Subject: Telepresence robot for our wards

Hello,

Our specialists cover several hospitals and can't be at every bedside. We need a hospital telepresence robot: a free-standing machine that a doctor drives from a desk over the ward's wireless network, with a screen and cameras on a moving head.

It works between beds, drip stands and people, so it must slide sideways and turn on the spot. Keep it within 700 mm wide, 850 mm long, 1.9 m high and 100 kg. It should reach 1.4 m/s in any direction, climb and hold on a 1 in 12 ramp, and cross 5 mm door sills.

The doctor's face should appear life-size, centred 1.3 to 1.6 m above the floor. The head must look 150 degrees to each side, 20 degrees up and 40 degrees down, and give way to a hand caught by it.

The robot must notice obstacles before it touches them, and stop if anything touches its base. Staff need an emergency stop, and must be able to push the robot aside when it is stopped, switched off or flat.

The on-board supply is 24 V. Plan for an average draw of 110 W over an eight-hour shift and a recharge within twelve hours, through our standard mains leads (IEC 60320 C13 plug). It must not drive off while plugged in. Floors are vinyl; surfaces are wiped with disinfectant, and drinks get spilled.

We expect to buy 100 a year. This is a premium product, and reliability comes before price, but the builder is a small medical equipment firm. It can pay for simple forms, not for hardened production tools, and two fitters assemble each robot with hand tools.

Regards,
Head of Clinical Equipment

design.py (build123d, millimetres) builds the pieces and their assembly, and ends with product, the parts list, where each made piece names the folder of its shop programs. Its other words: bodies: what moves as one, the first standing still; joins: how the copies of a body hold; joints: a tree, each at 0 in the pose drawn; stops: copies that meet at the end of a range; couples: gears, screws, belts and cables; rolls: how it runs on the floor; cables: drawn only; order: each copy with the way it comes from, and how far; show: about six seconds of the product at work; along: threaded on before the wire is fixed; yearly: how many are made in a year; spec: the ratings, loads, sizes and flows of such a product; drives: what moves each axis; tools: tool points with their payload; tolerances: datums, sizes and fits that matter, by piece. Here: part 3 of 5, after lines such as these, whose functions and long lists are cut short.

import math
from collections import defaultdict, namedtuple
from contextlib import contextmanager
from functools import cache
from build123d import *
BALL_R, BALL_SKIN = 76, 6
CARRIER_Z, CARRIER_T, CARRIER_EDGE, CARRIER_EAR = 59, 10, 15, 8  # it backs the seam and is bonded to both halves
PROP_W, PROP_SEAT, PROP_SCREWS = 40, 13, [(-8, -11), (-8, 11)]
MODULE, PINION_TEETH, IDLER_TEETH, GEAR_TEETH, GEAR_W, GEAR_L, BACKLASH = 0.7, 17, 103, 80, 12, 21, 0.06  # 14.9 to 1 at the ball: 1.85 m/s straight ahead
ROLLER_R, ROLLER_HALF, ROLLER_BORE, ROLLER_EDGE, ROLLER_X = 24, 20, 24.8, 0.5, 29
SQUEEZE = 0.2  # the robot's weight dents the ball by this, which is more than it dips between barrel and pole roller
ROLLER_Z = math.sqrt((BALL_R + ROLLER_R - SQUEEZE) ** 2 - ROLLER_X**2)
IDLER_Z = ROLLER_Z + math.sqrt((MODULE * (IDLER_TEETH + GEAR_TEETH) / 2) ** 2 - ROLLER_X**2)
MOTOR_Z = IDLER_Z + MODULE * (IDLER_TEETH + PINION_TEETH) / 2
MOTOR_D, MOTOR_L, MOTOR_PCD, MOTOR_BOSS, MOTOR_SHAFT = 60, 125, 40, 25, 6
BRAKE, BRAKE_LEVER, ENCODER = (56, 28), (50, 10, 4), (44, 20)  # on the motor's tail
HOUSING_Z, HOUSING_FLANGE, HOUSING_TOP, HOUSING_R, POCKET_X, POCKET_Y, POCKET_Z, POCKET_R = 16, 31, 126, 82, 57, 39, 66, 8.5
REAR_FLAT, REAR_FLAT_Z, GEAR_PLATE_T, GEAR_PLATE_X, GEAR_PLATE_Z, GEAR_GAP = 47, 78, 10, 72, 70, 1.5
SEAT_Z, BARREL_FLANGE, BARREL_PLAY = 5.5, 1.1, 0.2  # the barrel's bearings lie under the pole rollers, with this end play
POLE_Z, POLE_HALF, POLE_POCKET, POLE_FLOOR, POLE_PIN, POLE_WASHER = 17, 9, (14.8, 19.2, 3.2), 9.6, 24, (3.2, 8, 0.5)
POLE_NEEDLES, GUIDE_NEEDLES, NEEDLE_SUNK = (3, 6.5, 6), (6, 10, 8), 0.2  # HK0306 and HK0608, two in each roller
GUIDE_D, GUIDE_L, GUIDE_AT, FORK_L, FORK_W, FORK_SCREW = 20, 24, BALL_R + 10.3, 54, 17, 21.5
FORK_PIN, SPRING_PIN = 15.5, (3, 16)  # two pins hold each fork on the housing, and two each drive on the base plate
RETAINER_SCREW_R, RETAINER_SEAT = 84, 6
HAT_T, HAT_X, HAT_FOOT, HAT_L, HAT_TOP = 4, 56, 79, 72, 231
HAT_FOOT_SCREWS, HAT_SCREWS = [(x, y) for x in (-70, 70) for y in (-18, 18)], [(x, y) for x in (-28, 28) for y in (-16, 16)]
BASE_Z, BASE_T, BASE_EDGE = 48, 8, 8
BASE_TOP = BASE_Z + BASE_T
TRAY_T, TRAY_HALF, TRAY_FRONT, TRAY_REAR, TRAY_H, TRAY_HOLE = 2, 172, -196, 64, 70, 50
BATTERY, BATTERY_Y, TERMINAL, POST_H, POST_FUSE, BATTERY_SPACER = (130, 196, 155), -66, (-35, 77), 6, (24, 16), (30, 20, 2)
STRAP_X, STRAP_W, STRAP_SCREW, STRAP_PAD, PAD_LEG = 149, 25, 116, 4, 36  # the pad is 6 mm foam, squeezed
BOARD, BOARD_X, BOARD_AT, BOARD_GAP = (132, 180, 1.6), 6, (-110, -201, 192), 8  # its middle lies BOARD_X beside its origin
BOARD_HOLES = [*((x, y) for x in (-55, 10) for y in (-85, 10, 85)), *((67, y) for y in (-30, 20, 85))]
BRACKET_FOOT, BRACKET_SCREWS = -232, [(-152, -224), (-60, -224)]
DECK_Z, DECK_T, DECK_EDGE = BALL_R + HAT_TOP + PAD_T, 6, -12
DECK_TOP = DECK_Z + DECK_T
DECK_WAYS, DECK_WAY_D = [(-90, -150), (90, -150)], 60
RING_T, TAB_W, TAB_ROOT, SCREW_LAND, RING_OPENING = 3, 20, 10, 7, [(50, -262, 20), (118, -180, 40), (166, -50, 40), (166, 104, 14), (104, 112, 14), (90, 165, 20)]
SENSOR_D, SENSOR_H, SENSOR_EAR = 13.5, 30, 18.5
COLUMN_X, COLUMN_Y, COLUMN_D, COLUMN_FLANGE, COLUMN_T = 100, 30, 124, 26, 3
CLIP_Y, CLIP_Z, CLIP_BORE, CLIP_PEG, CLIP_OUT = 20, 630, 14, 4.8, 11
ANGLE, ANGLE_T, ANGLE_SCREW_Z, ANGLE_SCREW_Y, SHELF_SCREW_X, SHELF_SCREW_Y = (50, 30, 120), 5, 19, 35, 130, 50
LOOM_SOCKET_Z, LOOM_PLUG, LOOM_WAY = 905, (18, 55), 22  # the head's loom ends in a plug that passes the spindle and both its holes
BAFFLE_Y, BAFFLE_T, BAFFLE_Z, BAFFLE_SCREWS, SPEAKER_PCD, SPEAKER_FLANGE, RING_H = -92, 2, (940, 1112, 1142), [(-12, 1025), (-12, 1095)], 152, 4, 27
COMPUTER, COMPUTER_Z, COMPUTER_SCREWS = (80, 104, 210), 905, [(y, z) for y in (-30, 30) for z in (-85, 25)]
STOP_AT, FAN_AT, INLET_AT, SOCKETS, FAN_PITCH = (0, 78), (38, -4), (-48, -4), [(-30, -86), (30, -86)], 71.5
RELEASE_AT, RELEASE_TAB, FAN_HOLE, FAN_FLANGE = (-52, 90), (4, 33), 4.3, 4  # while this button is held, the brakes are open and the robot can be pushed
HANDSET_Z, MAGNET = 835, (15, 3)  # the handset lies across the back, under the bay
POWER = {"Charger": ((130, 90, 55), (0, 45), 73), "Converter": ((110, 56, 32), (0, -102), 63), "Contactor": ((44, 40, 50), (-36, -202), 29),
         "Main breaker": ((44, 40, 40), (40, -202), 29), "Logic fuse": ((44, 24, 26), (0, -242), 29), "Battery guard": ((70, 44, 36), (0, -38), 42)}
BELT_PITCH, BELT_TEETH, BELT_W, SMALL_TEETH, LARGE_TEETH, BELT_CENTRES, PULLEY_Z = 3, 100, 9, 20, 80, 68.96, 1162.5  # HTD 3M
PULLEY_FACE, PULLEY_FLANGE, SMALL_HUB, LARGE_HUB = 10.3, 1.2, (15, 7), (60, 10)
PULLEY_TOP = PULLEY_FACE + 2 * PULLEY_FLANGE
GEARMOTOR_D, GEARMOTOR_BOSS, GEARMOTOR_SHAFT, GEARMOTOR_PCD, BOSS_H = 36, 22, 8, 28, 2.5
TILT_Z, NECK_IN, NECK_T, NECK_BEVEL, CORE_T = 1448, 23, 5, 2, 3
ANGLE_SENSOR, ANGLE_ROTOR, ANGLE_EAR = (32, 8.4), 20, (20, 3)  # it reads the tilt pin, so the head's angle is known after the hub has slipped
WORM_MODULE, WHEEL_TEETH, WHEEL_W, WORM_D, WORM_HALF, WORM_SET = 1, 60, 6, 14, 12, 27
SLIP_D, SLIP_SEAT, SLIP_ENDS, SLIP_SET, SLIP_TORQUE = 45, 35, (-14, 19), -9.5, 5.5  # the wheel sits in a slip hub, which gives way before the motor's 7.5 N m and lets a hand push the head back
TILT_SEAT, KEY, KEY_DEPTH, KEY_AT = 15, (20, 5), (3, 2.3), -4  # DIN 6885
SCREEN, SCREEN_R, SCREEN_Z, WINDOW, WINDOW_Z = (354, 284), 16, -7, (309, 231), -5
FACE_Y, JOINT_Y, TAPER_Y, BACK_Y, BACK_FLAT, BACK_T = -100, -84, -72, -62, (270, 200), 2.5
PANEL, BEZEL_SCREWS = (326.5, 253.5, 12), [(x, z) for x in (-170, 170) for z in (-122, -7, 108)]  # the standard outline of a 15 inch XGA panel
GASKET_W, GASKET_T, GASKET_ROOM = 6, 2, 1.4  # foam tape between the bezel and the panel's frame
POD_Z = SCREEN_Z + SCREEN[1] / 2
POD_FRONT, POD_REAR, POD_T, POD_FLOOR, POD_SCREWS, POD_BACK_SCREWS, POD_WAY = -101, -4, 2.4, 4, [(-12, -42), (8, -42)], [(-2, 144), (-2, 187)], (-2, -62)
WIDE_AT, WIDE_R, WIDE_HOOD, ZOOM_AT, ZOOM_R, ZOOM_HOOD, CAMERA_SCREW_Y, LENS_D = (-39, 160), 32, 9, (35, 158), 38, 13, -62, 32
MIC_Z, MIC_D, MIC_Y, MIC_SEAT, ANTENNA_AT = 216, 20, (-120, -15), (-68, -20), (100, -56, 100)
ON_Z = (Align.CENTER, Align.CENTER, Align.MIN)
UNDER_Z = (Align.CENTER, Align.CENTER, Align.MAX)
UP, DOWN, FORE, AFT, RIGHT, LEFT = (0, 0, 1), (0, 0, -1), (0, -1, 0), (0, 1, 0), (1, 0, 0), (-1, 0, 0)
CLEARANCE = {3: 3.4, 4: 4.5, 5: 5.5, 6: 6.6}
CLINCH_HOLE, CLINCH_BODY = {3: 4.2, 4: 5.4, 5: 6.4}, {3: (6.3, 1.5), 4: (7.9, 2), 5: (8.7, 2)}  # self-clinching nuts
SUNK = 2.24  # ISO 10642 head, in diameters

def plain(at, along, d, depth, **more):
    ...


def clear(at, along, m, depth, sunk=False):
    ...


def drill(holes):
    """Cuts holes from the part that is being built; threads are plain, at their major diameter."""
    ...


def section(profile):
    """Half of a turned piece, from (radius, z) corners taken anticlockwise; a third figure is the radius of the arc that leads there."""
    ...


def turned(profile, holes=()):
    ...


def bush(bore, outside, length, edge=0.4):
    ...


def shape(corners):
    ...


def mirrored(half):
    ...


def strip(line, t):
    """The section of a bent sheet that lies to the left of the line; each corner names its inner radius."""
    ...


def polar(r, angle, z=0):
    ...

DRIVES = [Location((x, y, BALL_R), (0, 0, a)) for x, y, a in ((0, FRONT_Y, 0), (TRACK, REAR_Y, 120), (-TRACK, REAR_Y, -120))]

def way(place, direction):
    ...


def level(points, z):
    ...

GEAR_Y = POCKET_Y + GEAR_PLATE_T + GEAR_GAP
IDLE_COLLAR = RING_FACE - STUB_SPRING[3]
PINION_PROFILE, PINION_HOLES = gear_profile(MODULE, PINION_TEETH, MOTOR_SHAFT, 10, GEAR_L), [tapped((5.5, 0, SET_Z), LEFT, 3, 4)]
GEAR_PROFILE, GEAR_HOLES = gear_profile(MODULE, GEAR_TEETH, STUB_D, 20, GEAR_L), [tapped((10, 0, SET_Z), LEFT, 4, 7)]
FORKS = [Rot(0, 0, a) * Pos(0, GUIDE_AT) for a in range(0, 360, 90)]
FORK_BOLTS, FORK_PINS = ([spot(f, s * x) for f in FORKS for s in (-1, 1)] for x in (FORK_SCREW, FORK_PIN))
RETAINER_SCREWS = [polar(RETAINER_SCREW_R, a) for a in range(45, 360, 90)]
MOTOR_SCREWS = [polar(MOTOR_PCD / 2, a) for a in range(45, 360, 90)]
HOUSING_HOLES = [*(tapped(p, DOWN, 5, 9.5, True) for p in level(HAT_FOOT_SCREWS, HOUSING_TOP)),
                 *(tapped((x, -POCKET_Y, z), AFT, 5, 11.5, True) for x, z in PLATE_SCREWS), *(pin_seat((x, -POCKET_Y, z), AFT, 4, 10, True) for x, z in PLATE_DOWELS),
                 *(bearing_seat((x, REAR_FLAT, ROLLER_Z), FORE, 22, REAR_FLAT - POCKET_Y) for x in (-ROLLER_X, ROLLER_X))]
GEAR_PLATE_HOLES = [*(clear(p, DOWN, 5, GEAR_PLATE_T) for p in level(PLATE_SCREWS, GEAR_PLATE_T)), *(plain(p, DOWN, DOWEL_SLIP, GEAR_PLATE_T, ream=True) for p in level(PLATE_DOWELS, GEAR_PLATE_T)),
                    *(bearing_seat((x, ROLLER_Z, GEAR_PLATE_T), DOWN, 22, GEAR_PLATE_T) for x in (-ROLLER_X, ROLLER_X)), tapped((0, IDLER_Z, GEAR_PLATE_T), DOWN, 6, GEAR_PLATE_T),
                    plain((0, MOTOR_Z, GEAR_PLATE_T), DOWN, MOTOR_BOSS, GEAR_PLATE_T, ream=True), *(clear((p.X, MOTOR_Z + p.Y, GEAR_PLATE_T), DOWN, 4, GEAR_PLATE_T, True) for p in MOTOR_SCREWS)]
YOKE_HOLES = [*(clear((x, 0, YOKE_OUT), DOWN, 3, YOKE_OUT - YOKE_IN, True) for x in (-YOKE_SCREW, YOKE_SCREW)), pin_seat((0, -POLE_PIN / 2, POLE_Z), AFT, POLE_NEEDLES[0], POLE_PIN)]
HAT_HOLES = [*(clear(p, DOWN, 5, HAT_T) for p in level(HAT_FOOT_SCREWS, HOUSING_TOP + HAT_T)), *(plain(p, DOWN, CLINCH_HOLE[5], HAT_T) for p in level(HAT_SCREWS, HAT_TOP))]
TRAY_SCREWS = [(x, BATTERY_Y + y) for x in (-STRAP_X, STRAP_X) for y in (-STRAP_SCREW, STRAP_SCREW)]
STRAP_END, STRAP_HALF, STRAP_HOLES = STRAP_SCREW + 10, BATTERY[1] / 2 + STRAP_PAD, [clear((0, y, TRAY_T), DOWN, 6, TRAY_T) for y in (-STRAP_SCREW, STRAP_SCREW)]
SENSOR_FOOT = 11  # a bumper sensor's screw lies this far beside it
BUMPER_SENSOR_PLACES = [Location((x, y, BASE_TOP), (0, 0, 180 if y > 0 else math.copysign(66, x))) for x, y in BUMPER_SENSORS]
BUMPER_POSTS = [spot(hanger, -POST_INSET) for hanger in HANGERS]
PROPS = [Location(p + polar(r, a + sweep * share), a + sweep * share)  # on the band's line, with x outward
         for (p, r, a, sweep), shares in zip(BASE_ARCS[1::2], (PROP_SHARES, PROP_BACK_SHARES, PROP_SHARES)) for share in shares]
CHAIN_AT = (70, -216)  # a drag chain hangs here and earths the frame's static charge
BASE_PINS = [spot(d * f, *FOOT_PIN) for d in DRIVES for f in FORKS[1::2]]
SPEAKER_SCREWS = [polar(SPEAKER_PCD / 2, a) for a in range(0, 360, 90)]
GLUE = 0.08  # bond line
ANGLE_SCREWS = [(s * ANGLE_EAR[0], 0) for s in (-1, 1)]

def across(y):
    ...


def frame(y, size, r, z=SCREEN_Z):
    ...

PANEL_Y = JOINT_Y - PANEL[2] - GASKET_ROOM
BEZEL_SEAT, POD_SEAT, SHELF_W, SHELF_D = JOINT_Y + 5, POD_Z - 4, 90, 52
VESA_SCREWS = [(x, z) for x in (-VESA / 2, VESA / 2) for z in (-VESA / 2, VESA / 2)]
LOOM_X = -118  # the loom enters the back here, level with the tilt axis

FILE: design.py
def make_screen_back():
    (ax, ay, az), inner = ANTENNA_AT, [v - 2 * BACK_T for v in SCREEN]
    with BuildPart() as back:
        loft([frame(JOINT_Y, SCREEN, SCREEN_R), frame(TAPER_Y, SCREEN, SCREEN_R), frame(BACK_Y, BACK_FLAT, SCREEN_R)], ruled=True)
        with Locations((0, JOINT_Y, POD_Z)):  # the camera pod's shelf, on two gussets and the cable duct
            Box(SHELF_W, SHELF_D, POD_Z - POD_SEAT, align=(Align.CENTER, Align.MIN, Align.MAX))
        for x in (-SHELF_W / 2, SHELF_W / 2 - BACK_T):
            extrude(Plane.YZ.offset(x) * shape([(TAPER_Y, POD_SEAT), (TAPER_Y, POD_Z - 38), (JOINT_Y + SHELF_D, POD_SEAT)]), BACK_T)
        with Locations((POD_WAY[0], JOINT_Y, POD_Z)):
            Box(16 + 2 * BACK_T, 30 + BACK_T, 26 + BACK_T, align=(Align.CENTER, Align.MIN, Align.MAX))
        with Locations((-ax, ay - 7, az), (ax, ay - 7, az)):
            Box(14 + 2 * BACK_T, 33, 24, align=UNDER_Z)
        loft([frame(y, size, SCREEN_R - BACK_T) for y, size in ((JOINT_Y, inner), (TAPER_Y - 2, inner), (BACK_Y - BACK_T, [v - 2 for v in BACK_FLAT]))], ruled=True, mode=Mode.SUBTRACT)
        with Locations(*((x + math.copysign(0.5, x), JOINT_Y, z) for x, z in BEZEL_SCREWS)):
            Box(11, TAPER_Y - JOINT_Y, 11, align=(Align.CENTER, Align.MIN, Align.CENTER))
        with Locations(Location((LOOM_X, BACK_Y, 0), (90, 0, 0))):  # the grommet's seat
            Cylinder(LOOM_WAY / 2 + 3, NECK_T, align=ON_Z)
        with Locations((POD_WAY[0], JOINT_Y + 4, POD_Z)):
            Box(16, 26, 26, align=(Align.CENTER, Align.MIN, Align.MAX), mode=Mode.SUBTRACT)
        with Locations((-ax, ay - 7 - BACK_T, az - BACK_T), (ax, ay - 7 - BACK_T, az - BACK_T)):  # the aerials' nuts and leads lie in here
            Box(14, 33, 24 - 2 * BACK_T, align=UNDER_Z, mode=Mode.SUBTRACT)
        drill([*(plain((x, JOINT_Y, z), AFT, 3.3, 20) for x, z in BEZEL_SCREWS), *(plain((x, BEZEL_SEAT, z), AFT, 6.5, 20) for x, z in BEZEL_SCREWS),
               *(clear((x, BACK_Y, z), FORE, 4, BACK_T) for x, z in VESA_SCREWS), plain((LOOM_X, BACK_Y, 0), FORE, LOOM_WAY, NECK_T),
               *(plain(p, DOWN, 4, POD_Z - POD_SEAT) for p in level(POD_SCREWS, POD_Z)), *(clear((x, ay, az), DOWN, 6, BACK_T) for x in (-ax, ax))])
    return back.part


def pod_outline(y, depth=0, floor=0):
    """Two barrels under one roof, cut off flat where they stand on the screen."""
    (x0, z0), (x1, z1), r0, r1 = WIDE_AT, ZOOM_AT, WIDE_R - depth, ZOOM_R - depth
    lean, splay = math.degrees(math.atan2(z1 - z0, x1 - x0)), math.degrees(math.acos((r0 - r1) / math.dist(WIDE_AT, ZOOM_AT)))
    with BuildSketch(across(y)) as outline:
        with Locations(WIDE_AT):
            Circle(r0)
        with Locations(ZOOM_AT):
            Circle(r1)
        Polygon(*(Vector(c) + polar(r, lean + s * splay) for c, r, s in ((WIDE_AT, r0, -1), (ZOOM_AT, r1, -1), (ZOOM_AT, r1, 1), (WIDE_AT, r0, 1))), align=None)
        with Locations((0, POD_Z + floor)):
            Rectangle(200, 100, align=(Align.CENTER, Align.MIN), mode=Mode.INTERSECT)
    return outline.sketch


RING_SEAT, LENS_RING, POD_BOSS = POD_FRONT - WIDE_HOOD + 3, bush(47, 54, 5), 14


def make_camera_pod():
    at = lambda xz, y: Locations(Location((xz[0], y, xz[1]), (90, 0, 0)))
    with BuildPart() as pod:
        extrude(pod_outline(POD_REAR), POD_REAR - POD_FRONT)
        fillet(pod.edges().group_by(Axis.Y)[0].filter_by(lambda e: e.center().Z > POD_Z + 1), 2)
        with at(WIDE_AT, POD_FRONT):
            Cylinder(WIDE_R - 2.5, WIDE_HOOD, align=ON_Z)
        with at(ZOOM_AT, POD_FRONT):
            Cylinder(ZOOM_R - 3, ZOOM_HOOD, align=ON_Z)
        with Locations(Location((ZOOM_AT[0], -40, ZOOM_AT[1] + 2), (0, 90, 0))):  # the round boss on the pod's side
            Cylinder(21, ZOOM_R + 7, align=ON_Z)
        fillet(pod.edges().group_by(Axis.X)[-1], 4)
        with BuildSketch(across(MIC_SEAT[1])):  # the fairing that carries the microphone
            add(shape(mirrored([(40, MIC_Z - 30), (MIC_D / 2 + 4, MIC_Z - 21, 14), (MIC_D / 2 + 4, MIC_Z)])))
            with Locations((0, MIC_Z)):
                Circle(MIC_D / 2 + 4)
                Circle(MIC_D / 2 + GLUE, mode=Mode.SUBTRACT)
        extrude(amount=MIC_SEAT[1] - MIC_SEAT[0])
        extrude(pod_outline(POD_REAR, POD_T, POD_FLOOR), POD_REAR - POD_FRONT - POD_T, mode=Mode.SUBTRACT)
        with Locations(*level(POD_SCREWS, POD_Z)):
            Cylinder(4.5, POD_BOSS, align=ON_Z)
        for xz in POD_BACK_SCREWS:
            with at(xz, POD_REAR):
                Box(9, 12, 14, align=ON_Z)
        for xz, y, mouth, deep in ((WIDE_AT, RING_SEAT, 23.5, 4), (ZOOM_AT, POD_FRONT - ZOOM_HOOD, 31, 10)):  # lens shades
            with at(xz, y):
                Cone(LENS_D / 2 + 3, mouth, deep, align=UNDER_Z, mode=Mode.SUBTRACT)
                Cylinder(LENS_D / 2 + 0.5, 20, align=UNDER_Z, mode=Mode.SUBTRACT)
        with at(WIDE_AT, RING_SEAT):
            Cylinder(LENS_RING[2][0] + 0.1, WIDE_HOOD, align=ON_Z, mode=Mode.SUBTRACT)
        drill([*(clear((x, CAMERA_SCREW_Y, POD_Z), UP, 4, POD_FLOOR, True) for x, _ in (WIDE_AT, ZOOM_AT)), *(plain(p, UP, 2.8, POD_BOSS) for p in level(POD_SCREWS, POD_Z)),
               plain((*POD_WAY, POD_Z), UP, 14, POD_FLOOR), *(plain((x, POD_REAR, z), FORE, 2.3, 11) for x, z in POD_BACK_SCREWS)])
    return pod.part


def make_pod_back():
    with BuildPart() as back:
        extrude(pod_outline(POD_REAR), -5)
        fillet(back.edges().group_by(Axis.Y)[-1], 3)
        drill([*(plain((x, POD_REAR, z), AFT, 3.3, 5) for x, z in POD_BACK_SCREWS), plain((POD_WAY[0], POD_REAR, WIDE_AT[1] + 8), AFT, 6, 5)])
    return back.part


def make_lens_ring():
    return turned(LENS_RING)


# ======== Bought parts
SCREW_KINDS = {"Cap screw": "ISO4762", "Button screw": "ISO7380", "Sunk screw": "ISO10642", "Set screw": "ISO4026", "Tapping screw": "TAPPING"}


def make_screw(kind, d, long):
    r, cap, button, key = d / 2, {3: 5.5, 4: 7, 5: 8.5, 6: 10}.get(d, 0) / 2, {3: 5.7, 4: 7.6, 5: 9.5}.get(d, 1.9 * d) / 2, {3: 2, 4: 2.5, 5: 3, 6: 4}.get(d, 2)
    head, top = {"Cap screw": ([(r, 0), (cap, 0), (cap, 0.9 * d), (cap - 0.1 * d, d)], d),
                 "Button screw": ([(r, 0), (button, 0), (button, 0.1 * d), (0.4 * d, 0.55 * d, d)], 0.55 * d),
                 "Sunk screw": ([(r, r - SUNK * r), (SUNK * r, 0)], 0),
                 "Set screw": ([(r, 0)], 0),
                 "Tapping screw": ([(r, 0), (button, 0), (button, 0.45 * d), (0.6 * d, 0.83 * d)], 0.83 * d)}[kind]
    key *= {"Cap screw": 1.25, "Set screw": 0.75}.get(kind, 1)
    tip = (0.1 * d, 0.8 * d) if kind == "Tapping screw" else (0.38 * d, 0.12 * d)
    with BuildPart() as screw:
        revolve(section([(0, -long), (tip[0], -long), (r, tip[1] - long), *head, (0, top)]), Axis.Z)
        with BuildSketch(Plane.XY.offset(top)):
            RegularPolygon(key / 2, 6, major_radius=False)
        extrude(amount=-0.4 * d, mode=Mode.SUBTRACT)
    return screw.part


def make_dowel(d, long):
    return turned(bush(0, d, long, d / 10))


def make_magnet():
    return turned(bush(0, *MAGNET, 0.2))


def make_ring(bore, outside, long):
    return turned([(bore / 2, 0), (outside / 2, 0), (outside / 2, long), (bore / 2, long)])


# bore, outside, width, flange diameter, flange thickness, grams
BEARINGS = {"F6801": (12, 21, 5, 23, BARREL_FLANGE, 7), "F6900": (10, 22, 6, 25, 1.5, 11), "F6901": (12, 24, 6, 26.5, 1.5, 13), "F626": (6, 19, 6, 22, 1.5, 9), "6808": (40, 52, 7, 52, 0, 32)}


def make_inner_ring(size):
    """A bearing's flange lies above z = 0 and its body below."""
    bore, outside, width, _, flange, _ = BEARINGS[size]
    r = bore / 2 + (outside - bore) / 6
    return turned([(bore / 2 + 0.3, flange - width), (r, flange - width), (r, flange), (bore / 2 + 0.3, flange), (bore / 2, flange - 0.3), (bore / 2, flange - width + 0.3)])


def make_outer_ring(size):
    bore, outside, width, rim, flange, _ = BEARINGS[size]
    r, race, low = bore / 2 + (outside - bore) / 6 + 0.05, outside / 2 - (outside - bore) / 6, flange - width
    lip = [(outside / 2, 0), (rim / 2, 0), (rim / 2, flange)] if flange else [(outside / 2, -0.3), (outside / 2 - 0.3, 0)]
    return turned([(r, low + 0.3), (race, low + 0.3), (race, low), (outside / 2 - 0.3, low), (outside / 2, low + 0.3), *lip, (race, flange), (race, flange - 0.3), (r, flange - 0.3)])


def make_needle_bearing(bore, outside, long):  # cup and needles as one ring
    return turned(bush(bore + 0.04, outside, long))


def make_wave_washer(bore, outside, t, high):  # three waves, at the fitted height
    wave = lambda d: Edge.make_spline([polar(d / 2, a, (high - t) / 2 * (1 + math.cos(math.radians(3 * a)))) for a in range(0, 360, 10)], periodic=True)
    with BuildPart() as washer:
        extrude(Face.make_surface_from_curves(wave(bore), wave(outside)), t, dir=UP)
    return washer.part


def make_spring_pin():  # ISO 8752
    d, long = SPRING_PIN
    with BuildPart() as pin:
        revolve(section([(0.3 * d, 0), (0.4 * d, 0), (d / 2, 0.2 * d), (d / 2, long - 0.2 * d), (0.4 * d, long), (0.3 * d, long)]), Axis.Z)
        Box(0.12 * d, d, long, align=(Align.CENTER, Align.MAX, Align.MIN), mode=Mode.SUBTRACT)
    return pin.part


def make_parallel_key():
    with BuildPart() as key:
        with BuildSketch():
            SlotOverall(*KEY)
        extrude(amount=KEY[1])
        chamfer(key.edges().filter_by(Plane.XY), 0.3)
    return key.part


def make_slip_hub():  # with its inner lining
    (low, high), r = SLIP_ENDS, TILT_SEAT / 2
    with BuildPart() as hub:
        revolve(section([(r, low), (SLIP_D / 2, low), (SLIP_D / 2, -WHEEL_W / 2), (SLIP_SEAT / 2, -WHEEL_W / 2), (SLIP_SEAT / 2, high - 1), (SLIP_SEAT / 2 - 1, high), (r, high)]), Axis.Z)
        Box(r + KEY_DEPTH[1], KEY[1] + 0.02, 2 * high, align=(Align.MIN, Align.CENTER, Align.CENTER), mode=Mode.SUBTRACT)
        drill([plain((SLIP_D / 2, 0, SLIP_SET), LEFT, 4, SLIP_D / 2)])
    return hub.part


def make_angle_sensor():
    (d, high), (_, ear) = ANGLE_SENSOR, ANGLE_EAR
    with BuildPart() as sensor:
        with BuildSketch():
            SlotCenterToCenter(2 * ANGLE_EAR[0], 8, rotation=90)
        extrude(amount=ear)
        Cylinder(d / 2, high, align=ON_Z)
        Cylinder(d / 2 - 2, 2, align=ON_Z, mode=Mode.SUBTRACT)  # clears the bearing's flange
        Hole(ANGLE_ROTOR / 2 + 0.1)
        with Locations(*((z, y) for y, z in ANGLE_SCREWS)):
            Hole(1.6)
    return sensor.part


def make_angle_sensor_rotor():
    return turned([(r, z + 2) for r, z in bush(TILT_SEAT - 0.06, ANGLE_ROTOR, ANGLE_SENSOR[1] - 2)])


def make_slip_hub_nut():  # outer lining, pressure ring, disc spring and nut as one
    return turned(bush(SLIP_SEAT, SLIP_D, 14))


def make_shoulder_screw(long):  # ISO 7379, 8 mm shoulder, M6
    with BuildPart() as screw:
        revolve(section([(0, -11), (2.5, -11), (3, -10.4), (3, -2.6), (2.3, -2.6), (2.3, 0), (4, 0), (4, long), (6.5, long), (6.5, long + 5.5), (0, long + 5.5)]), Axis.Z)
        with BuildSketch(Plane.XY.offset(long + 5.5)):
            RegularPolygon(2, 6, major_radius=False)
        extrude(amount=-3.3, mode=Mode.SUBTRACT)
    return screw.part

def make_standoff(long):  # M5, male and female
    with BuildPart() as post:
        with BuildSketch():
            RegularPolygon(4, 6, major_radius=False)
        extrude(amount=long)
        Cylinder(2.5, 8, align=UNDER_Z)
        with Locations((0, 0, long)):
            Cylinder(2.5, 12, align=UNDER_Z, mode=Mode.SUBTRACT)
    return post.part


def make_clinch_nut(d):
    shank, (body, high) = CLINCH_HOLE[d] / 2, CLINCH_BODY[d]
    return turned([(d / 2, -0.9), (shank, -0.9), (shank, 0), (body / 2, 0), (body / 2, high), (d / 2, high)])


def make_earth_stud():  # self-clinching, M4
    return turned([(0, 0), (2, 0), (2, 11.5), (1.5, 12), (0, 12)])


def make_earth_nut():  # ISO 10511, M4
    with BuildPart() as nut:
        add(make_panel_nut(4, 7, 3.2))
        revolve(section([(2, 3.2), (3.3, 3.2), (2.8, 5), (2, 5)]), Axis.Z)
    return nut.part


RING_TERMINAL_HOLE = 4.3  # hole in the ring
RING_TERMINAL_B = 8.5  # ring's outer diameter
RING_TERMINAL_T = 0.8  # ring thickness
RING_TERMINAL_F = 7.8  # from the stud's axis to the sleeve
RING_TERMINAL_H = 10.5  # sleeve length
RING_TERMINAL_BARREL = 4.0  # barrel's outer diameter; its bore is BARREL - 2 T
RING_TERMINAL_BARRELL = 4.8  # barrel length
RING_TERMINAL_SLEEVE = 4.9  # sleeve diameter before crimping


def make_ring_terminal_terminal():
    with BuildPart() as terminal:
        with BuildSketch():
            Circle(RING_TERMINAL_B / 2)
            with Locations((RING_TERMINAL_F / 2 - 0.1, 0)):
                Rectangle(RING_TERMINAL_F - 0.2, 0.85 * RING_TERMINAL_BARREL)  # the neck, which runs into the barrel
            Circle(RING_TERMINAL_HOLE / 2, mode=Mode.SUBTRACT)
        extrude(amount=RING_TERMINAL_T)
        with BuildSketch(Plane.YZ.offset(RING_TERMINAL_F - 0.8)):
            with Locations((0, RING_TERMINAL_BARREL / 2)):
                Circle(RING_TERMINAL_BARREL / 2)
                Circle(RING_TERMINAL_BARREL / 2 - RING_TERMINAL_T, mode=Mode.SUBTRACT)
        extrude(amount=RING_TERMINAL_BARRELL)
    return terminal.part


def make_ring_terminal_sleeve():
    with BuildPart() as sleeve:
        with BuildSketch(Plane.YZ.offset(RING_TERMINAL_F)):
            with Locations((0, RING_TERMINAL_BARREL / 2)):
                Circle(RING_TERMINAL_SLEEVE / 2)
                Circle(RING_TERMINAL_BARREL / 2 + 0.03, mode=Mode.SUBTRACT)
        extrude(amount=RING_TERMINAL_H)
        fillet(sleeve.edges().filter_by(GeomType.CIRCLE).group_by(Axis.X)[-1].sort_by(SortBy.RADIUS)[-1], 0.2)
    return sleeve.part


def make_deck_grommet():
    r, barb = DECK_WAY_D / 2 - 0.1, -DECK_T - 0.1
    return turned([(r - 1.8, barb - 3), (r - 0.6, barb - 3), (r + 0.7, barb), (r, barb), (r, 0), (r + 3, 0), (r + 3, 1.5), (r, 1.5), (r - 1.8, -0.3)])


def make_loom_grommet():
    r, under = LOOM_WAY / 2, -NECK_T
    return turned([(4, under - 1.5), (r - 0.5, under - 1.5), (r + 0.7, under), (r, under), (r, 0), (r + 3, 0), (r + 3, 1.5), (4, 1.5)])


def make_cable_clip():
    with BuildPart() as clip:
        Box(10, 10, 4, align=ON_Z)
        revolve(section([(0, -7), (1.5, -7), (CLIP_PEG / 2 + 0.4, -COLUMN_T - 0.1), (CLIP_PEG / 2 - 0.1, -COLUMN_T - 0.1), (CLIP_PEG / 2 - 0.1, 0), (0, 0)]), Axis.Z)
        with Locations(Location((0, 0, CLIP_OUT), (0, 90, 0))):
            Cylinder(CLIP_BORE / 2 + 1.5, 10)
            Cylinder(CLIP_BORE / 2, 10, mode=Mode.SUBTRACT)
    return clip.part


ROCKER_SWITCH_L = 31  # rim length, in front of the panel
ROCKER_SWITCH_W = 25  # rim width
ROCKER_SWITCH_RIM = 2.2  # rim thickness
ROCKER_SWITCH_CUT_L = 28.5  # cut-out length
ROCKER_SWITCH_CUT_W = 22  # cut-out width
ROCKER_SWITCH_PANEL_MIN = 0.8  # thinnest panel
ROCKER_SWITCH_PANEL_MAX = 3  # thickest panel
ROCKER_SWITCH_DEPTH = 17  # body depth behind the panel's front, without the tabs
ROCKER_SWITCH_TILT = 8  # tilt of the rocker to either side
ROCKER_SWITCH_TAB_W = 6.3  # width of the push-on tabs
ROCKER_SWITCH_TAB_L = 9  # length of the tabs
ROCKER_SWITCH_TABS = [[0, 0], [10, 0]]  # tabs' places, x and y


def make_rocker_switch_housing():
    with BuildPart() as housing:
        with Locations((0, 0, ROCKER_SWITCH_RIM / 2)):
            Box(ROCKER_SWITCH_L, ROCKER_SWITCH_W, ROCKER_SWITCH_RIM)
        fillet(housing.edges().filter_by(Axis.Z), 1)
        chamfer(housing.faces().sort_by(Axis.Z)[-1].edges(), 0.5)
        with Locations((0, 0, -ROCKER_SWITCH_DEPTH / 2)):
            Box(ROCKER_SWITCH_CUT_L - 0.3, ROCKER_SWITCH_CUT_W - 0.3, ROCKER_SWITCH_DEPTH)
        with BuildSketch(Plane.XZ):  # snap wedges at both ends; their slopes take every panel thickness
            end = ROCKER_SWITCH_CUT_L / 2 - 0.2
            Polygon((end, -ROCKER_SWITCH_PANEL_MIN), (end + 0.75, -ROCKER_SWITCH_PANEL_MAX - 0.4), (end, -ROCKER_SWITCH_DEPTH * 0.65), align=None)
            mirror(about=Plane.YZ)
        extrude(amount=ROCKER_SWITCH_CUT_W * 0.22, both=True)
        with Locations((0, 0, -2.5 - ROCKER_SWITCH_L / 10)):  # well for the rocker
            Box(ROCKER_SWITCH_CUT_L - 2.3, ROCKER_SWITCH_CUT_W - 1.7, ROCKER_SWITCH_L, align=(Align.CENTER, Align.CENTER, Align.MIN), mode=Mode.SUBTRACT)
        with Locations(Location((0, 0, ROCKER_SWITCH_RIM / 2), (90, 0, 0))):
            Cylinder(0.65, ROCKER_SWITCH_CUT_W - 0.8, mode=Mode.SUBTRACT)  # the rocker's pivots snap in here
        with Locations(*[(x, y, -ROCKER_SWITCH_DEPTH - ROCKER_SWITCH_TAB_L / 2) for x, y in ROCKER_SWITCH_TABS]):
            Box(0.8, ROCKER_SWITCH_TAB_W, ROCKER_SWITCH_TAB_L)
        with Locations(*[Location((x, y, -ROCKER_SWITCH_DEPTH - ROCKER_SWITCH_TAB_L * 0.6), (0, 90, 0)) for x, y in ROCKER_SWITCH_TABS]):
            Cylinder(ROCKER_SWITCH_TAB_W / 7, 2, mode=Mode.SUBTRACT)
    return housing.part


def make_rocker_switch_rocker():
    r, slope = ROCKER_SWITCH_CUT_L / 2 - 1.3, math.tan(math.radians(ROCKER_SWITCH_TILT))
    top = ROCKER_SWITCH_RIM / 2 + 0.3  # height of the V's bottom above the pivot
    with BuildPart() as level:
        with BuildSketch(Plane.XZ):
            Circle(r)
            Polygon((0, top), (r, top + r * slope), (r, -2), (-r, -2), (-r, top + r * slope), align=None, mode=Mode.INTERSECT)
        extrude(amount=ROCKER_SWITCH_CUT_W / 2 - 1, both=True)
        with Locations(Location((0, 0, 0), (90, 0, 0))):
            Cylinder(0.6, ROCKER_SWITCH_CUT_W - 0.9)
        with BuildSketch(Plane(Location((0.55 * r, 0, top + 0.55 * r * slope), (0, -ROCKER_SWITCH_TILT, 0)))):
            Rectangle(r * 0.4, 0.6)  # I: on
        extrude(amount=-0.2, mode=Mode.SUBTRACT)
        with BuildSketch(Plane(Location((-0.55 * r, 0, top + 0.55 * r * slope), (0, ROCKER_SWITCH_TILT, 0)))):
            Circle(r * 0.2)  # O: off
            Circle(r * 0.2 - 0.5, mode=Mode.SUBTRACT)
        extrude(amount=-0.2, mode=Mode.SUBTRACT)
    with BuildPart() as rocker:
        with Locations(Location((0, 0, ROCKER_SWITCH_RIM / 2), (0, -ROCKER_SWITCH_TILT, 0))):
            add(level.part)
    return rocker.part


def make_circlip(groove, outside, t, gap):
    with BuildPart() as clip:
        Cylinder(outside / 2, t, align=ON_Z)
        Hole(groove / 2)
        Box(gap, outside, t, align=(Align.CENTER, Align.MAX, Align.MIN), mode=Mode.SUBTRACT)
    return clip.part


def make_motor_shaft(d, start, end, flat, flat_from):
    with BuildPart() as shaft:
        with Locations((0, 0, start)):
            Cylinder(d / 2, end - start, align=ON_Z)
        with Locations((d / 2 - flat, 0, flat_from)):
            Box(d, d, end, align=(Align.MIN, Align.CENTER, Align.MIN), mode=Mode.SUBTRACT)
    return shaft.part


def make_motor(d, long, tail, boss, shaft, screws, m):
    """A motor with its face on z = 0, and an encoder or a brake on its tail."""
    with BuildPart() as motor:
        Cylinder(d / 2, long, align=UNDER_Z)
        chamfer(motor.edges().filter_by(GeomType.CIRCLE), 0.8)
        with Locations((0, 0, -long)):
            Cylinder(tail[0] / 2, tail[1], align=UNDER_Z)
        Cylinder(boss / 2, BOSS_H, align=ON_Z)
        Cylinder(shaft / 2 + 0.05, 40, mode=Mode.SUBTRACT)
        drill([plain(p, DOWN, m, 8) for p in screws])
    return motor.part


def make_drive_motor():
    """Its springs close the brake; a pull on the lever opens it without power."""
    with BuildPart() as motor:
        add(make_motor(MOTOR_D, MOTOR_L, BRAKE, MOTOR_BOSS, MOTOR_SHAFT, MOTOR_SCREWS, 4))
        with Locations((0, 0, -MOTOR_L - BRAKE[1] / 2)):
            Box(*BRAKE_LEVER, align=(Align.MIN, Align.CENTER, Align.CENTER))
        with Locations((0, 0, -MOTOR_L - BRAKE[1])):
            Cylinder(ENCODER[0] / 2, ENCODER[1], align=UNDER_Z)
    return motor.part


def make_battery_pad():
    with BuildPart() as pad:
        extrude(Plane.YZ * strip(mirrored([(STRAP_HALF, BATTERY[0] - PAD_LEG), (STRAP_HALF, BATTERY[0] + STRAP_PAD, 0.5)]), STRAP_PAD + 2), STRAP_W / 2, both=True)
    return pad.part


POSTS, POST_TOP = [(TERMINAL[0], s * TERMINAL[1]) for s in (-1, 1)], BATTERY[2] + POST_H  # plus, minus


def make_battery():
    with BuildPart() as battery:
        Box(*BATTERY, align=ON_Z)
        fillet(battery.edges().filter_by(Axis.Z), 3)
        with Locations(*level(POSTS, BATTERY[2])):
            Cylinder(7, POST_H, align=ON_Z)
        drill([plain(p, DOWN, 6, 10) for p in level(POSTS, POST_TOP)])
    return battery.part


def make_post_fuse():  # fuse, stud and cover as one
    return turned([(0, -8), (3, -8), (3, 0), *bush(0, *POST_FUSE, 1)[1:]])


def make_power_unit(name):
    (w, d, h), _, span = POWER[name]
    with BuildPart() as unit:
        Box(w, d, h, align=ON_Z)
        fillet(unit.edges().filter_by(Axis.Z), 3)
        Box(2 * span + 12, 16, 3, align=ON_Z)
        with Locations((-span, 0), (span, 0)):
            Hole(CLEARANCE[4] / 2)
        with Locations((-12, 0, h), (12, 0, h)):  # terminals
            Box(10, 10, 5, align=ON_Z)
    return unit.part


def make_range_sensor():
    with BuildPart() as sensor:
        Box(TAB_W - 1, SENSOR_D, SENSOR_H, align=(Align.CENTER, Align.MAX, Align.CENTER))
        Box(8, 1.5, 2 * SENSOR_EAR + 7, align=(Align.CENTER, Align.MAX, Align.CENTER))
        with Locations((0, -SENSOR_D, -8), (0, -SENSOR_D, 8)):
            Box(8, 1, 9, mode=Mode.SUBTRACT)
        drill([plain((0, 0, SENSOR_EAR), FORE, 3.2, 1.5)])
    return sensor.part


def make_bumper_sensor():
    with BuildPart() as sensor:
        Box(12, 12, CARRIER_Z + CARRIER_T - BASE_TOP, align=ON_Z)
        Box(SENSOR_FOOT + 5, 12, 2, align=(Align.MIN, Align.CENTER, Align.MIN))
        with Locations((SENSOR_FOOT, 0)):
            Hole(1.6)
    return sensor.part


def make_computer():
    with BuildPart() as computer:
        Box(*COMPUTER, align=(Align.MIN, Align.CENTER, Align.CENTER))
        with Locations((COMPUTER[0], 0, 0)), GridLocations(0, 12, 1, 7):  # cooling fins
            Box(16, 7, COMPUTER[2] - 50, mode=Mode.SUBTRACT)
        drill([plain((0, y, z), RIGHT, 4, 8) for y, z in COMPUTER_SCREWS])
    return computer.part


def make_loudspeaker():
    return turned([(0, -52), (36, -52), (36, -32), (42, -32), (63, 0), (81, 0), (81, SPEAKER_FLANGE), (62, SPEAKER_FLANGE), (42, -8), (13, -22), (13, -2), (0, 2)], [clear(p, UP, 4, SPEAKER_FLANGE) for p in SPEAKER_SCREWS])


def make_potentiometer():
    return turned([(0, -8.5), (8.25, -8.5), (8.25, 0), (3.5, 0), (3.5, 7), (3, 7), (3, 30), (0, 30)])


def make_panel_nut(d, across_flats, t):
    with BuildPart() as nut:
        with BuildSketch():
            RegularPolygon(across_flats / 2, 6, major_radius=False)
            Circle(d / 2, mode=Mode.SUBTRACT)
        extrude(amount=t)
    return nut.part


def make_volume_knob():
    with BuildPart() as knob:
        revolve(section([(2.995, 0), (15, 0), (15, 8), (13, 18), (11, 20), (0, 20), (0, 17.5), (2.995, 17.5)]), Axis.Z)
        with Locations((0, 0, 9)), PolarLocations(15, 16):
            Cylinder(1.2, 12, align=ON_Z, mode=Mode.SUBTRACT)
    return knob.part


def make_stop_button_body():
    return turned([(0, -47), (10.5, -47), (10.5, -13), (11, -13), (11, 0), (14.75, 0), (14.75, 11), (0, 11)])


def make_stop_button_head():
    return turned([(0, 11), (9, 11), (9, 20), (20, 20), (20, 30), (11, 39, 9), (0, 39)])


def make_release_button_body():
    (x, tip), r = RELEASE_TAB, 8
    with BuildPart() as body:
        revolve(section([(0, -26), (r - 1, -26), (r - 1, -15), (r, -15), (r, 0), (r + 1, 0), (r + 1, 1.2), (r + 0.2, 2), (6.1, 2), (6.1, -0.5), (6.7, -0.5), (6.7, -1.5), (0, -1.5)]), Axis.Z)
        with Locations((-x, 0, -tip), (x, 0, -tip)):
            Box(0.5, 2.8, 8, align=ON_Z)
    return body.part


def make_release_button_head():
    return turned([(0, -1.5), (6.6, -1.5), (6.6, -0.5), (6, -0.5), (6, 2), (5.7, 2.3), (0, 2.3)])


def make_socket():
    return turned([(0, -16), (6, -16), (6, -9), (8, -9), (8, 0), (9.5, 0), (9.5, 2), (8, 2), (8, 7), (6.3, 7), (6.3, -2), (0, -2)])


def make_loom_plug():
    d, long = LOOM_PLUG
    return turned([(0, -1.8), (6.28, -1.8), (6.28, 7), (d / 2, 7), (d / 2, long - 15), (5, long), (0, long)])


def make_mains_inlet():
    with BuildPart() as inlet:
        Box(27, 31.6, 30, align=UNDER_Z)
        Box(31, 36, 3, align=ON_Z)
        Box(50, 12, 3, align=ON_Z)
        with Locations((0, 5, 3)):
            Box(24, 16, 16, align=UNDER_Z, mode=Mode.SUBTRACT)
        with Locations((0, -10, 3)):  # fuse drawer
            Box(23, 7, 0.5, align=ON_Z)
        with Locations((-20, 0), (20, 0)):
            Hole(1.7)
    return inlet.part


def make_fan():
    with BuildPart() as fan:
        with BuildSketch():
            RectangleRounded(80, 80, 4)
            Circle(38, mode=Mode.SUBTRACT)
            Circle(17.5)
            with PolarLocations(27, 7):
                Rectangle(24, 7, rotation=20)
            with GridLocations(FAN_PITCH, FAN_PITCH, 2, 2):
                Circle(FAN_HOLE / 2, mode=Mode.SUBTRACT)
        extrude(amount=-25)
        with BuildSketch(Plane.XY.offset(-FAN_FLANGE)):  # the corners are open between the flanges
            Rectangle(90, 90)
            Circle(39.8, mode=Mode.SUBTRACT)
        extrude(amount=2 * FAN_FLANGE - 25, mode=Mode.SUBTRACT)
    return fan.part


def make_handset():
    with BuildPart() as handset:
        Box(36, 14, 180, align=(Align.CENTER, Align.MAX, Align.CENTER))
        fillet(handset.edges().filter_by(Axis.Y), 12)
        with Locations(Location((0, -8, -68), (90, 0, 0)), Location((0, -8, 68), (90, 0, 0))):
            Cone(21, 24, 20, align=ON_Z)
        Cylinder(MAGNET[0] / 2 + 0.05, 2 * MAGNET[1], rotation=(90, 0, 0), mode=Mode.SUBTRACT)
    return handset.part


def make_display():
    with BuildPart() as display:
        with Locations((0, JOINT_Y, WINDOW_Z)):
            Box(PANEL[0], PANEL[2], PANEL[1], align=(Align.CENTER, Align.MAX, Align.CENTER))
        with Locations((0, JOINT_Y, 0)):
            Box(200, BACK_Y - BACK_T - JOINT_Y, 136, align=(Align.CENTER, Align.MIN, Align.CENTER))
        drill([plain((x, BACK_Y - BACK_T, z), FORE, 4, 8) for x, z in VESA_SCREWS])
    return display.part


def make_panel_gasket():  # drawn at its free thickness
    with BuildPart() as gasket:
        extrude(frame(PANEL_Y, [v - 2 for v in PANEL[:2]], 0, WINDOW_Z), -GASKET_T)
        extrude(frame(PANEL_Y, [v - 2 - 2 * GASKET_W for v in PANEL[:2]], 0, WINDOW_Z), -GASKET_T, mode=Mode.SUBTRACT)
    return gasket.part


def make_camera(at, long):
    drop, lens = at[1] - POD_Z - POD_FLOOR, POD_FRONT + 20
    with BuildPart() as camera:
        with Locations((0, lens, -drop)):
            Box(34, long, drop + 17, align=(Align.CENTER, Align.MIN, Align.MIN))
        add(Pos(0, lens) * Rot(90, 0, 0) * turned([(0, 0), (LENS_D / 2, 0), (LENS_D / 2, 24), (13, 24), (12, 21), (0, 24, 26)]))
        drill([plain((0, CAMERA_SCREW_Y, -drop), UP, 4, 8)])
    return camera.part


def make_microphone():
    return turned(bush(0, MIC_D, MIC_Y[1] - MIC_Y[0], 1.5))


def make_windscreen():
    return turned([(0.48 * MIC_D, -42), (14, -42), (19.5, -30, 18), (19.5, -4), (0, 15, 19.6), (0, 0), (0.48 * MIC_D, 0)])


def make_antenna():
    with BuildPart() as antenna:
        revolve(section([(0, -8), (3, -8), (3, 0), (5, 0), (5, 20), (3, 22), (0, 22)]), Axis.Z)
        with Locations(Location((0, 0, 15), (0, 90, 0))):
            Cone(4.2, 3, 105, align=ON_Z)
    return antenna.part


def belt_point(s, h):
    """The point so far along the belt, clockwise from the top of the large pulley, and h outside its pitch line."""
    r1, r2 = (n * BELT_PITCH / (2 * math.pi) for n in (LARGE_TEETH, SMALL_TEETH))
    a = math.asin((r1 - r2) / BELT_CENTRES)
    run, wrap, small = BELT_CENTRES * math.cos(a), r2 * (math.pi - 2 * a), Vector(BELT_CENTRES, 0)
    top = 90 - math.degrees(a)
    if s < run:
        return polar(r1 + h, top) + polar(s, top - 90)
    if s < run + wrap:
        return small + polar(r2 + h, top - math.degrees((s - run) / r2))
    if s < 2 * run + wrap:
        return small + polar(r2 + h, -top) + polar(s - run - wrap, -top - 90)
    return polar(r1 + h, -top - math.degrees((s - 2 * run - wrap) / r1))


def groove_angle(tooth, x):
    p = belt_point((tooth + 0.5) * BELT_PITCH, 0)
    return math.degrees(math.atan2(p.Y, p.X - x))


def make_pan_belt():
    tooth = [(-1, -0.4), (-0.55, -1.4), (0.55, -1.4), (1, -0.4)]
    inside = [belt_point((k + 0.5) * BELT_PITCH + u, h) for k in range(BELT_TEETH) for u, h in tooth]
    with BuildPart() as belt:
        extrude(Face(Wire.make_polygon([belt_point(k * BELT_PITCH, 0.8) for k in range(BELT_TEETH)]), [Wire.make_polygon(inside)]), BELT_W / 2, both=True)
    return belt.part


def make_pulley(count, bore, hub, hub_long, m):
    """Its lower flange lies on z = 0."""
    r, top = count * BELT_PITCH / (2 * math.pi) - 0.42, PULLEY_TOP
    with BuildPart() as pulley:
        with BuildSketch(Plane.XY.offset(PULLEY_FLANGE)):
            Circle(r)
            with PolarLocations(r, count):
                Rectangle(2.5, 2, mode=Mode.SUBTRACT)
        extrude(amount=PULLEY_FACE)
        with Locations((0, 0, 0), (0, 0, top - PULLEY_FLANGE)):
            Cylinder(r + 2.3, PULLEY_FLANGE, align=ON_Z)
        with Locations((0, 0, top)):
            Cylinder(hub / 2, hub_long, align=ON_Z)
        Hole(bore / 2)
        drill([plain((hub / 2, 0, top + hub_long / 2), LEFT, m, hub / 2)])
    return pulley.part


# ======== Where each copy stands, what it moves with, and the order of assembly
places, members, screw_sizes = defaultdict(list), defaultdict(list), {}
joins, joints, couples, drives, orders = [], [], [], [], [[]]
HOME, OUT, FLIP = Location(), Rot(90, 0, 0), Rot(180, 0, 0)  # OUT points a piece's z at the nose
REARWARD = Rot(0, 0, 180) * OUT


def copy(name, place, body="base"):
    places[name].append(place)
    members[body].append(f"{name}-{len(places[name])}")
    return members[body][-1]


def step(copies, come=UP, travel=0, **more):
    orders[-1].append({"put": copies, **({"from": come, "travel": travel} if travel else {}), **more})


def fit(name, place=HOME, travel=0, come=UP, body="base", to=None, by="press", **more):
    """One copy, which comes along a direction of its own; it may be joined to another."""
    new = copy(name, place, body)
    step([new], way(place, come), travel, **more)
    if to:
        joins.append([new, to, by])
    return new


def fit_all(name, spots, travel, body="base", to=None, by="press", **more):
    """Copies that come along their own z; those that come the same way go in together."""
    batches = defaultdict(list)
    for place in spots:
        batches[way(place, UP)].append(copy(name, place, body))
    for come, batch in batches.items():
        step(batch, come, travel, **more)
        joins.extend([new, to, by] for new in batch if to)
    return [new for batch in batches.values() for new in batch]


def screws(kind, d, long, heads, body="base", **more):
    name = f"{kind} {d}x{long}" if kind == "Tapping screw" else f"{kind} M{d}x{long} with nylon patch"
    screw_sizes[name] = (kind, d, long)
    fit_all(name, heads, 0 if more else long + 2, body, **more)


def over(place, holes, grip=0):
    """The places of the screw heads that stand so far out of these holes."""
    return [place * Plane(h.at, z_dir=-Vector(h.along)).location * Pos(0, 0, grip) for h in holes]


def at_level(points, z, turn=HOME):
    return [Pos(p) * turn for p in level(points, z)]


def unit(fixed, moving, place, travel, body, on="base", turned_to=None, come=UP):
    """The two parts of a bought unit, which go in together."""
    pair = [copy(fixed, place, on), copy(moving, turned_to or place, body)]
    step(pair, way(place, come), travel)
    return pair


def bearing(size, place, travel, body, seat, on="base"):  # the journal is drawn at the bore's size; its "press" is a transition fit against a shoulder
    outer, inner = unit(f"Bearing {size} outer ring", f"Bearing {size} inner ring", place, travel, body, on)
    joins.append([outer, seat, "press"])
    return inner


@contextmanager
def aside(name, come=UP, travel=0, **more):
    orders.append([])
    yield
    steps = orders.pop()
    orders[-1].append({"group": name, "steps": steps})
    step([f"@{name}"], come, travel, **more)


def hinge(body, place, axis=UP, on="base", **more):
    joints.append({"name": body, "type": "hinge", "on": on, "moves": body, "at": [round(v, 3) for v in place.position], "axis": way(place, axis), **more})


def meshing(angle, count, line, other):
    """How a gear must be turned to mesh with one of count teeth that is turned by angle; line is the direction from that one to it."""
    return line + 180 + 180 / other - (angle - line) * count / other


def needle_roller(name, needles, axle, offset, half, body, come, travel):
    """A roller with a needle bearing pressed into each end."""
    with aside(f"{body} roller", way(axle, come), travel):
        roller = fit(name, axle * Pos(0, 0, offset), body=body)
        size = "HK{:02}{:02}".format(needles[0], needles[2])
        fit_all(f"Needle bearing {size}", [axle * end * Pos(0, 0, half - NEEDLE_SUNK - needles[2]) for end in (HOME, FLIP)], needles[2] + 2, body, roller)


def roller_unit(name, frame):
    """A bracket with its barrel roller and two pole rollers; frame's z is the axis that it is driven about. All six are alike: the stub's flat is square to the block."""
    sides, inner = [frame * Rot(0, a, 0) for a in (90, -90)], []
    barrel = fit("Primary roller", sides[0], body=f"{name} barrel")
    hinge(f"{name} barrel", sides[0], on=name)
    for k, side in enumerate(sides):
        inner.append(bearing("F6801", side * Pos(0, 0, SEAT_Z), 20, name, barrel, f"{name} barrel"))
        pole, axle = f"{name} pole {k + 1}", side * Pos(0, 0, POLE_Z) * OUT
        with aside(pole, way(side, UP), 20):
            plate = fit("Extension plate", side, body=name)
            needle_roller("Pole roller", POLE_NEEDLES, axle, 0, POLE_HALF, pole, AFT, 16)
            for end in (HOME, Rot(0, 180, 0)):
                fit("Thrust washer", axle * end * Pos(0, 0, POLE_POCKET[1] / 2 - POLE_WASHER[2]), 12, AFT, name)
            fit("Dowel 3x24", axle * Pos(0, 0, -POLE_PIN / 2), 26, body=name, to=plate)
        joins.append([inner[-1], plate, "glue"])  # the hub slides in by hand, so no force goes through the balls; anaerobic retaining compound of medium strength keeps the ring from creeping
        hinge(pole, axle, on=name)
    stubs = []
    for stub, end in (("Drive stub", frame), ("Idle stub", frame * FLIP)):
        block = fit("End block", end, 14, body=name)
        stubs.append(fit(stub, end, 14, body=name, to=block))
    screws("Sunk screw", 3, 8, [head for side in sides for head in over(side, YOKE_HOLES[:2])], name)
    fit("Stub wave washer", frame * FLIP * Pos(0, 0, IDLE_COLLAR), 12, body=name)
    hinge(name, frame)
    return barrel, stubs


def ball_drive(name, frame):
    face, lean = frame * OUT, math.degrees(math.asin(ROLLER_X / (BALL_R + ROLLER_R - SQUEEZE)))
    plate_at, axes = face * Pos(0, 0, POCKET_Y), [face * Pos(x, ROLLER_Z) for x in (-ROLLER_X, ROLLER_X)]
    rollers, idler, rotor, ball = [f"{name} roller {k}" for k in (1, 2)], f"{name} idler", f"{name} motor", f"{name} ball"
    meshed, tooth = [meshing(0, IDLER_TEETH, math.degrees(math.atan2(ROLLER_Z - IDLER_Z, x)), GEAR_TEETH) for x in (-ROLLER_X, ROLLER_X)], 360 / GEAR_TEETH
    # The idler goes in with one unit's barrel and the other's pole roller on the ball: a quarter turn apart, give or take four teeth.
    angles = [angle + tooth * round((phase - angle) / tooth) for angle, phase in zip(meshed, (lean, 90 - lean))]
    pinion_at = face * Pos(0, MOTOR_Z) * Rot(0, 0, meshing(0, IDLER_TEETH, 90, PINION_TEETH))
    with aside(f"{name} drive", UP, 60):
        housing = fit("Drive housing", frame)
        for k, fork in enumerate(frame * f for f in FORKS):
            guide, axle = f"{name} guide {k + 1}", fork * Rot(0, 90, 0)
            with aside(guide, DOWN, 12):
                cheeks = fit("Fork", fork)
                needle_roller("Guide roller", GUIDE_NEEDLES, axle, -GUIDE_L / 2, GUIDE_L / 2, guide, RIGHT, 34)
                fit("Dowel 6x35", axle * Pos(0, 0, -17.5), 48, to=cheeks)
                pins = fit_all("Spring pin", [fork * Pos(x, 0, HOUSING_Z - SPRING_PIN[1] / 2) for x in (-FORK_PIN, FORK_PIN)], 10, to=cheeks)
            joins.extend([pin, housing, "press"] for pin in pins)
            hinge(guide, axle)
        fit_all("Dowel 4x16", over(frame, [h for h in HOUSING_HOLES if h.ream and h.blind], -9), 18, to=housing)
        rear = [bearing("F6900", axis * Pos(0, 0, -POCKET_Y), 20, body, housing) for axis, body in zip(axes, rollers)]
        units = []
        for axis, body, angle in zip(axes, rollers, angles):
            with aside(body, way(axis, UP), 100):
                units.append(roller_unit(body, axis * Rot(0, 0, angle)))
        with aside(f"{name} gear plate", way(face, UP), 40):
            plate = fit("Gear plate", plate_at)
            front = [bearing("F6900", axis * Pos(0, 0, POCKET_Y) * FLIP, 10, body, plate) for axis, body in zip(axes, rollers)]
        joins.extend([ring, stub, "press"] for rings, (_, stubs) in zip(zip(front, rear), units) for ring, stub in zip(rings, stubs))
        screws("Cap screw", 5, 20, over(plate_at, GEAR_PLATE_HOLES[:4]))
        motor = unit("Drive motor", "Drive motor shaft", plate_at * Pos(0, MOTOR_Z), 40, rotor, turned_to=pinion_at * Pos(0, 0, POCKET_Y), come=DOWN)
        screws("Sunk screw", 4, 16, over(plate_at, GEAR_PLATE_HOLES[-4:]))
        pinion = fit("Pinion", pinion_at * Pos(0, 0, GEAR_Y), 24, body=rotor)
        screws("Set screw", 3, 3, over(pinion_at * Pos(0, 0, GEAR_Y), PINION_HOLES), rotor)
        gears = []
        for axis, body, angle in zip(axes, rollers, angles):
            gears.append(fit("Roller gear", axis * Pos(0, 0, GEAR_Y) * Rot(0, 0, angle), 24, body=body))
            screws("Set screw", 4, 6, over(places["Roller gear"][-1], GEAR_HOLES), body)
        with aside(idler, way(face, UP), 24):
            wheel = fit("Idler", face * Pos(0, IDLER_Z, GEAR_Y), body=idler)
            fit("Idler hub", face * Pos(0, IDLER_Z, GEAR_Y), 14, body=idler, to=wheel)
        fit("Shoulder screw 8x20", plate_at * Pos(0, IDLER_Z, GEAR_PLATE_T), 34)
        with aside(f"{name} hat", UP, 110):
            hat = fit("Hat bracket", frame)
            fit_all("Clinch nut M5", [frame * place for place in at_level(HAT_SCREWS, HAT_TOP - HAT_T, FLIP)], 6, to=hat)
        screws("Cap screw", 5, 12, over(frame, HAT_HOLES[:4]))
    screws("Sunk screw", 5, 55, [frame * head for head in at_level(FORK_BOLTS, BASE_Z - BALL_R, FLIP)])
    with aside(ball, DOWN, 2 * BALL_R):
        core = fit("Ball core", frame, body=ball)
        tread = fit("Ball", frame, body=ball, to=core, by="overmould", in_place="poured")
        fit_all("Ball plug", [frame * end * Rot(0, 0, a) for end in (OUT, REARWARD) for a in (0, 120, 240)], 14, ball, tread, "glue")
    fit("Retainer", frame, 40, DOWN)
    screws("Cap screw", 4, 12, [frame * head for head in at_level(RETAINER_SCREWS, BASE_Z - BALL_R - RETAINER_SEAT, FLIP)])
    # The ball also rolls freely sideways, on the barrel and pole rollers; its hinge is the driven axis alone
    for body, place in ((ball, face), (idler, face * Pos(0, IDLER_Z)), (rotor, pinion_at)):
        hinge(body, place)
    couples.extend([{"follows": rollers[0], "drive": ball, "between": [units[0][0], tread], "friction": True},  # both rollers drive the ball
                    {"follows": idler, "drive": rollers[0], "ratio": -GEAR_TEETH / IDLER_TEETH, "between": [wheel, gears[0]]},
                    {"follows": rollers[1], "drive": idler, "ratio": -IDLER_TEETH / GEAR_TEETH, "between": [gears[1], wheel]},
                    {"follows": rotor, "drive": idler, "ratio": -IDLER_TEETH / PINION_TEETH, "between": [pinion, wheel]}])
    drives.append({"joint": ball, "by": motor, "rated": 4.7, "peak": 12, "speed": 1200, "brake": True})  # at 6.3 A and 16 A, with a fifth lost in gears and rollers


def range_sensors(row):
    for place in row:
        fit("Range sensor", place, 10, FORE)
    screws("Button screw", 3, 5, [place * Pos(0, -1.5, SENSOR_EAR) * OUT for place in row])


UPRIGHTS = [Pos(COLUMN_X, COLUMN_Y), Pos(-COLUMN_X, COLUMN_Y) * Rot(0, 0, 180)]


def shelf_angles(z, leg):
    for upright in UPRIGHTS:
        place = upright * Pos(0, 0, z) * Rot(90 - 90 * leg, 0, 0)
        fit("Shelf angle", place, 20, RIGHT)
        screws("Cap screw", 5, 12, [place * Pos(ANGLE_T, y, ANGLE_SCREW_Z) * Rot(0, 90, 0) for y in (-ANGLE_SCREW_Y, ANGLE_SCREW_Y)])


# ---- Base
DRIVE_NAMES = ["front", "left", "right"]
BATTERIES = [Pos(0, BATTERY_Y, BASE_TOP + TRAY_T + BATTERY[0] / 2) * Rot(0, 0, a) * Pos(BATTERY_SPACER[0] / 2, 0) * Rot(0, 90, 0) for a in (180, 0)]
BOARD_PLACE = Pos(BOARD_AT) * OUT * Pos(0, 0, TRAY_T + BOARD_GAP)
fit("Base plate")
fit_all("Spring pin", at_level(BASE_PINS, BASE_Z), 10, to="Base plate-1")
for drive_name, drive_frame in zip(DRIVE_NAMES, DRIVES):
    ball_drive(drive_name, drive_frame)
for prop_place in PROPS:
    fit("Floor prop", prop_place * Pos(0, 0, BASE_Z), 40, DOWN)
screws("Cap screw", 5, 20, [place * head for place in PROPS for head in at_level(PROP_SCREWS, BASE_Z - PROP_SEAT, FLIP)])
fit("Belly tray", Pos(0, 0, BASE_TOP), 270)
fit("Battery spacer", Pos(0, BATTERY_Y, BASE_TOP + TRAY_T + BATTERY_SPACER[1] / 2), 260, to="Belly tray-1", by="glue")
for battery_place in BATTERIES:
    fit("Battery", battery_place, 260, LEFT)
    fit("Post fuse", battery_place * Pos(*POSTS[0], POST_TOP), 10)

for number, strap_place in enumerate(at_level([(-STRAP_X, BATTERY_Y), (STRAP_X, BATTERY_Y)], BASE_TOP + TRAY_T), 1):
    with aside(f"strap {number}", UP, 200):
        strap = fit("Battery strap", strap_place)
        fit("Battery pad", strap_place, 180, DOWN, to=strap, by="glue")
screws("Cap screw", 6, 12, at_level(TRAY_SCREWS, BASE_TOP + 2 * TRAY_T))
fit_all("Bumper rest", at_level(BUMPER_POSTS, BASE_TOP), 30)
fit_all("Bumper sensor", BUMPER_SENSOR_PLACES, 30)
screws("Button screw", 3, 8, [place * Pos(SENSOR_FOOT, 0, 2) for place in BUMPER_SENSOR_PLACES])
with aside("board", UP, 260):
    fit("Board bracket")
    fit_all("Clinch nut M5", at_level(BRACKET_SCREWS, BASE_TOP + TRAY_T), 6, to="Board bracket-1")
    for board_x, board_y in BOARD_HOLES:
        fit("Clinch standoff", Pos(BOARD_AT) * OUT * Pos(board_x, board_y), 12, DOWN, to="Board bracket-1")
    fit("Motion board", BOARD_PLACE, 10)
    screws("Button screw", 3, 8, [BOARD_PLACE * head for head in at_level(BOARD_HOLES, BOARD[2])])
screws("Cap screw", 5, 16, at_level(BRACKET_SCREWS, BASE_Z, FLIP))
CHAIN_PLACE = Pos(*CHAIN_AT, BASE_Z) * FLIP
fit("Large washer", CHAIN_PLACE, 4)
screws("Button screw", 5, 10, [CHAIN_PLACE * Pos(0, 0, 1)])

# ---- Deck and column
POWER_PLACES = {name: Pos(*xy, DECK_TOP) for name, (_, xy, _) in POWER.items()}
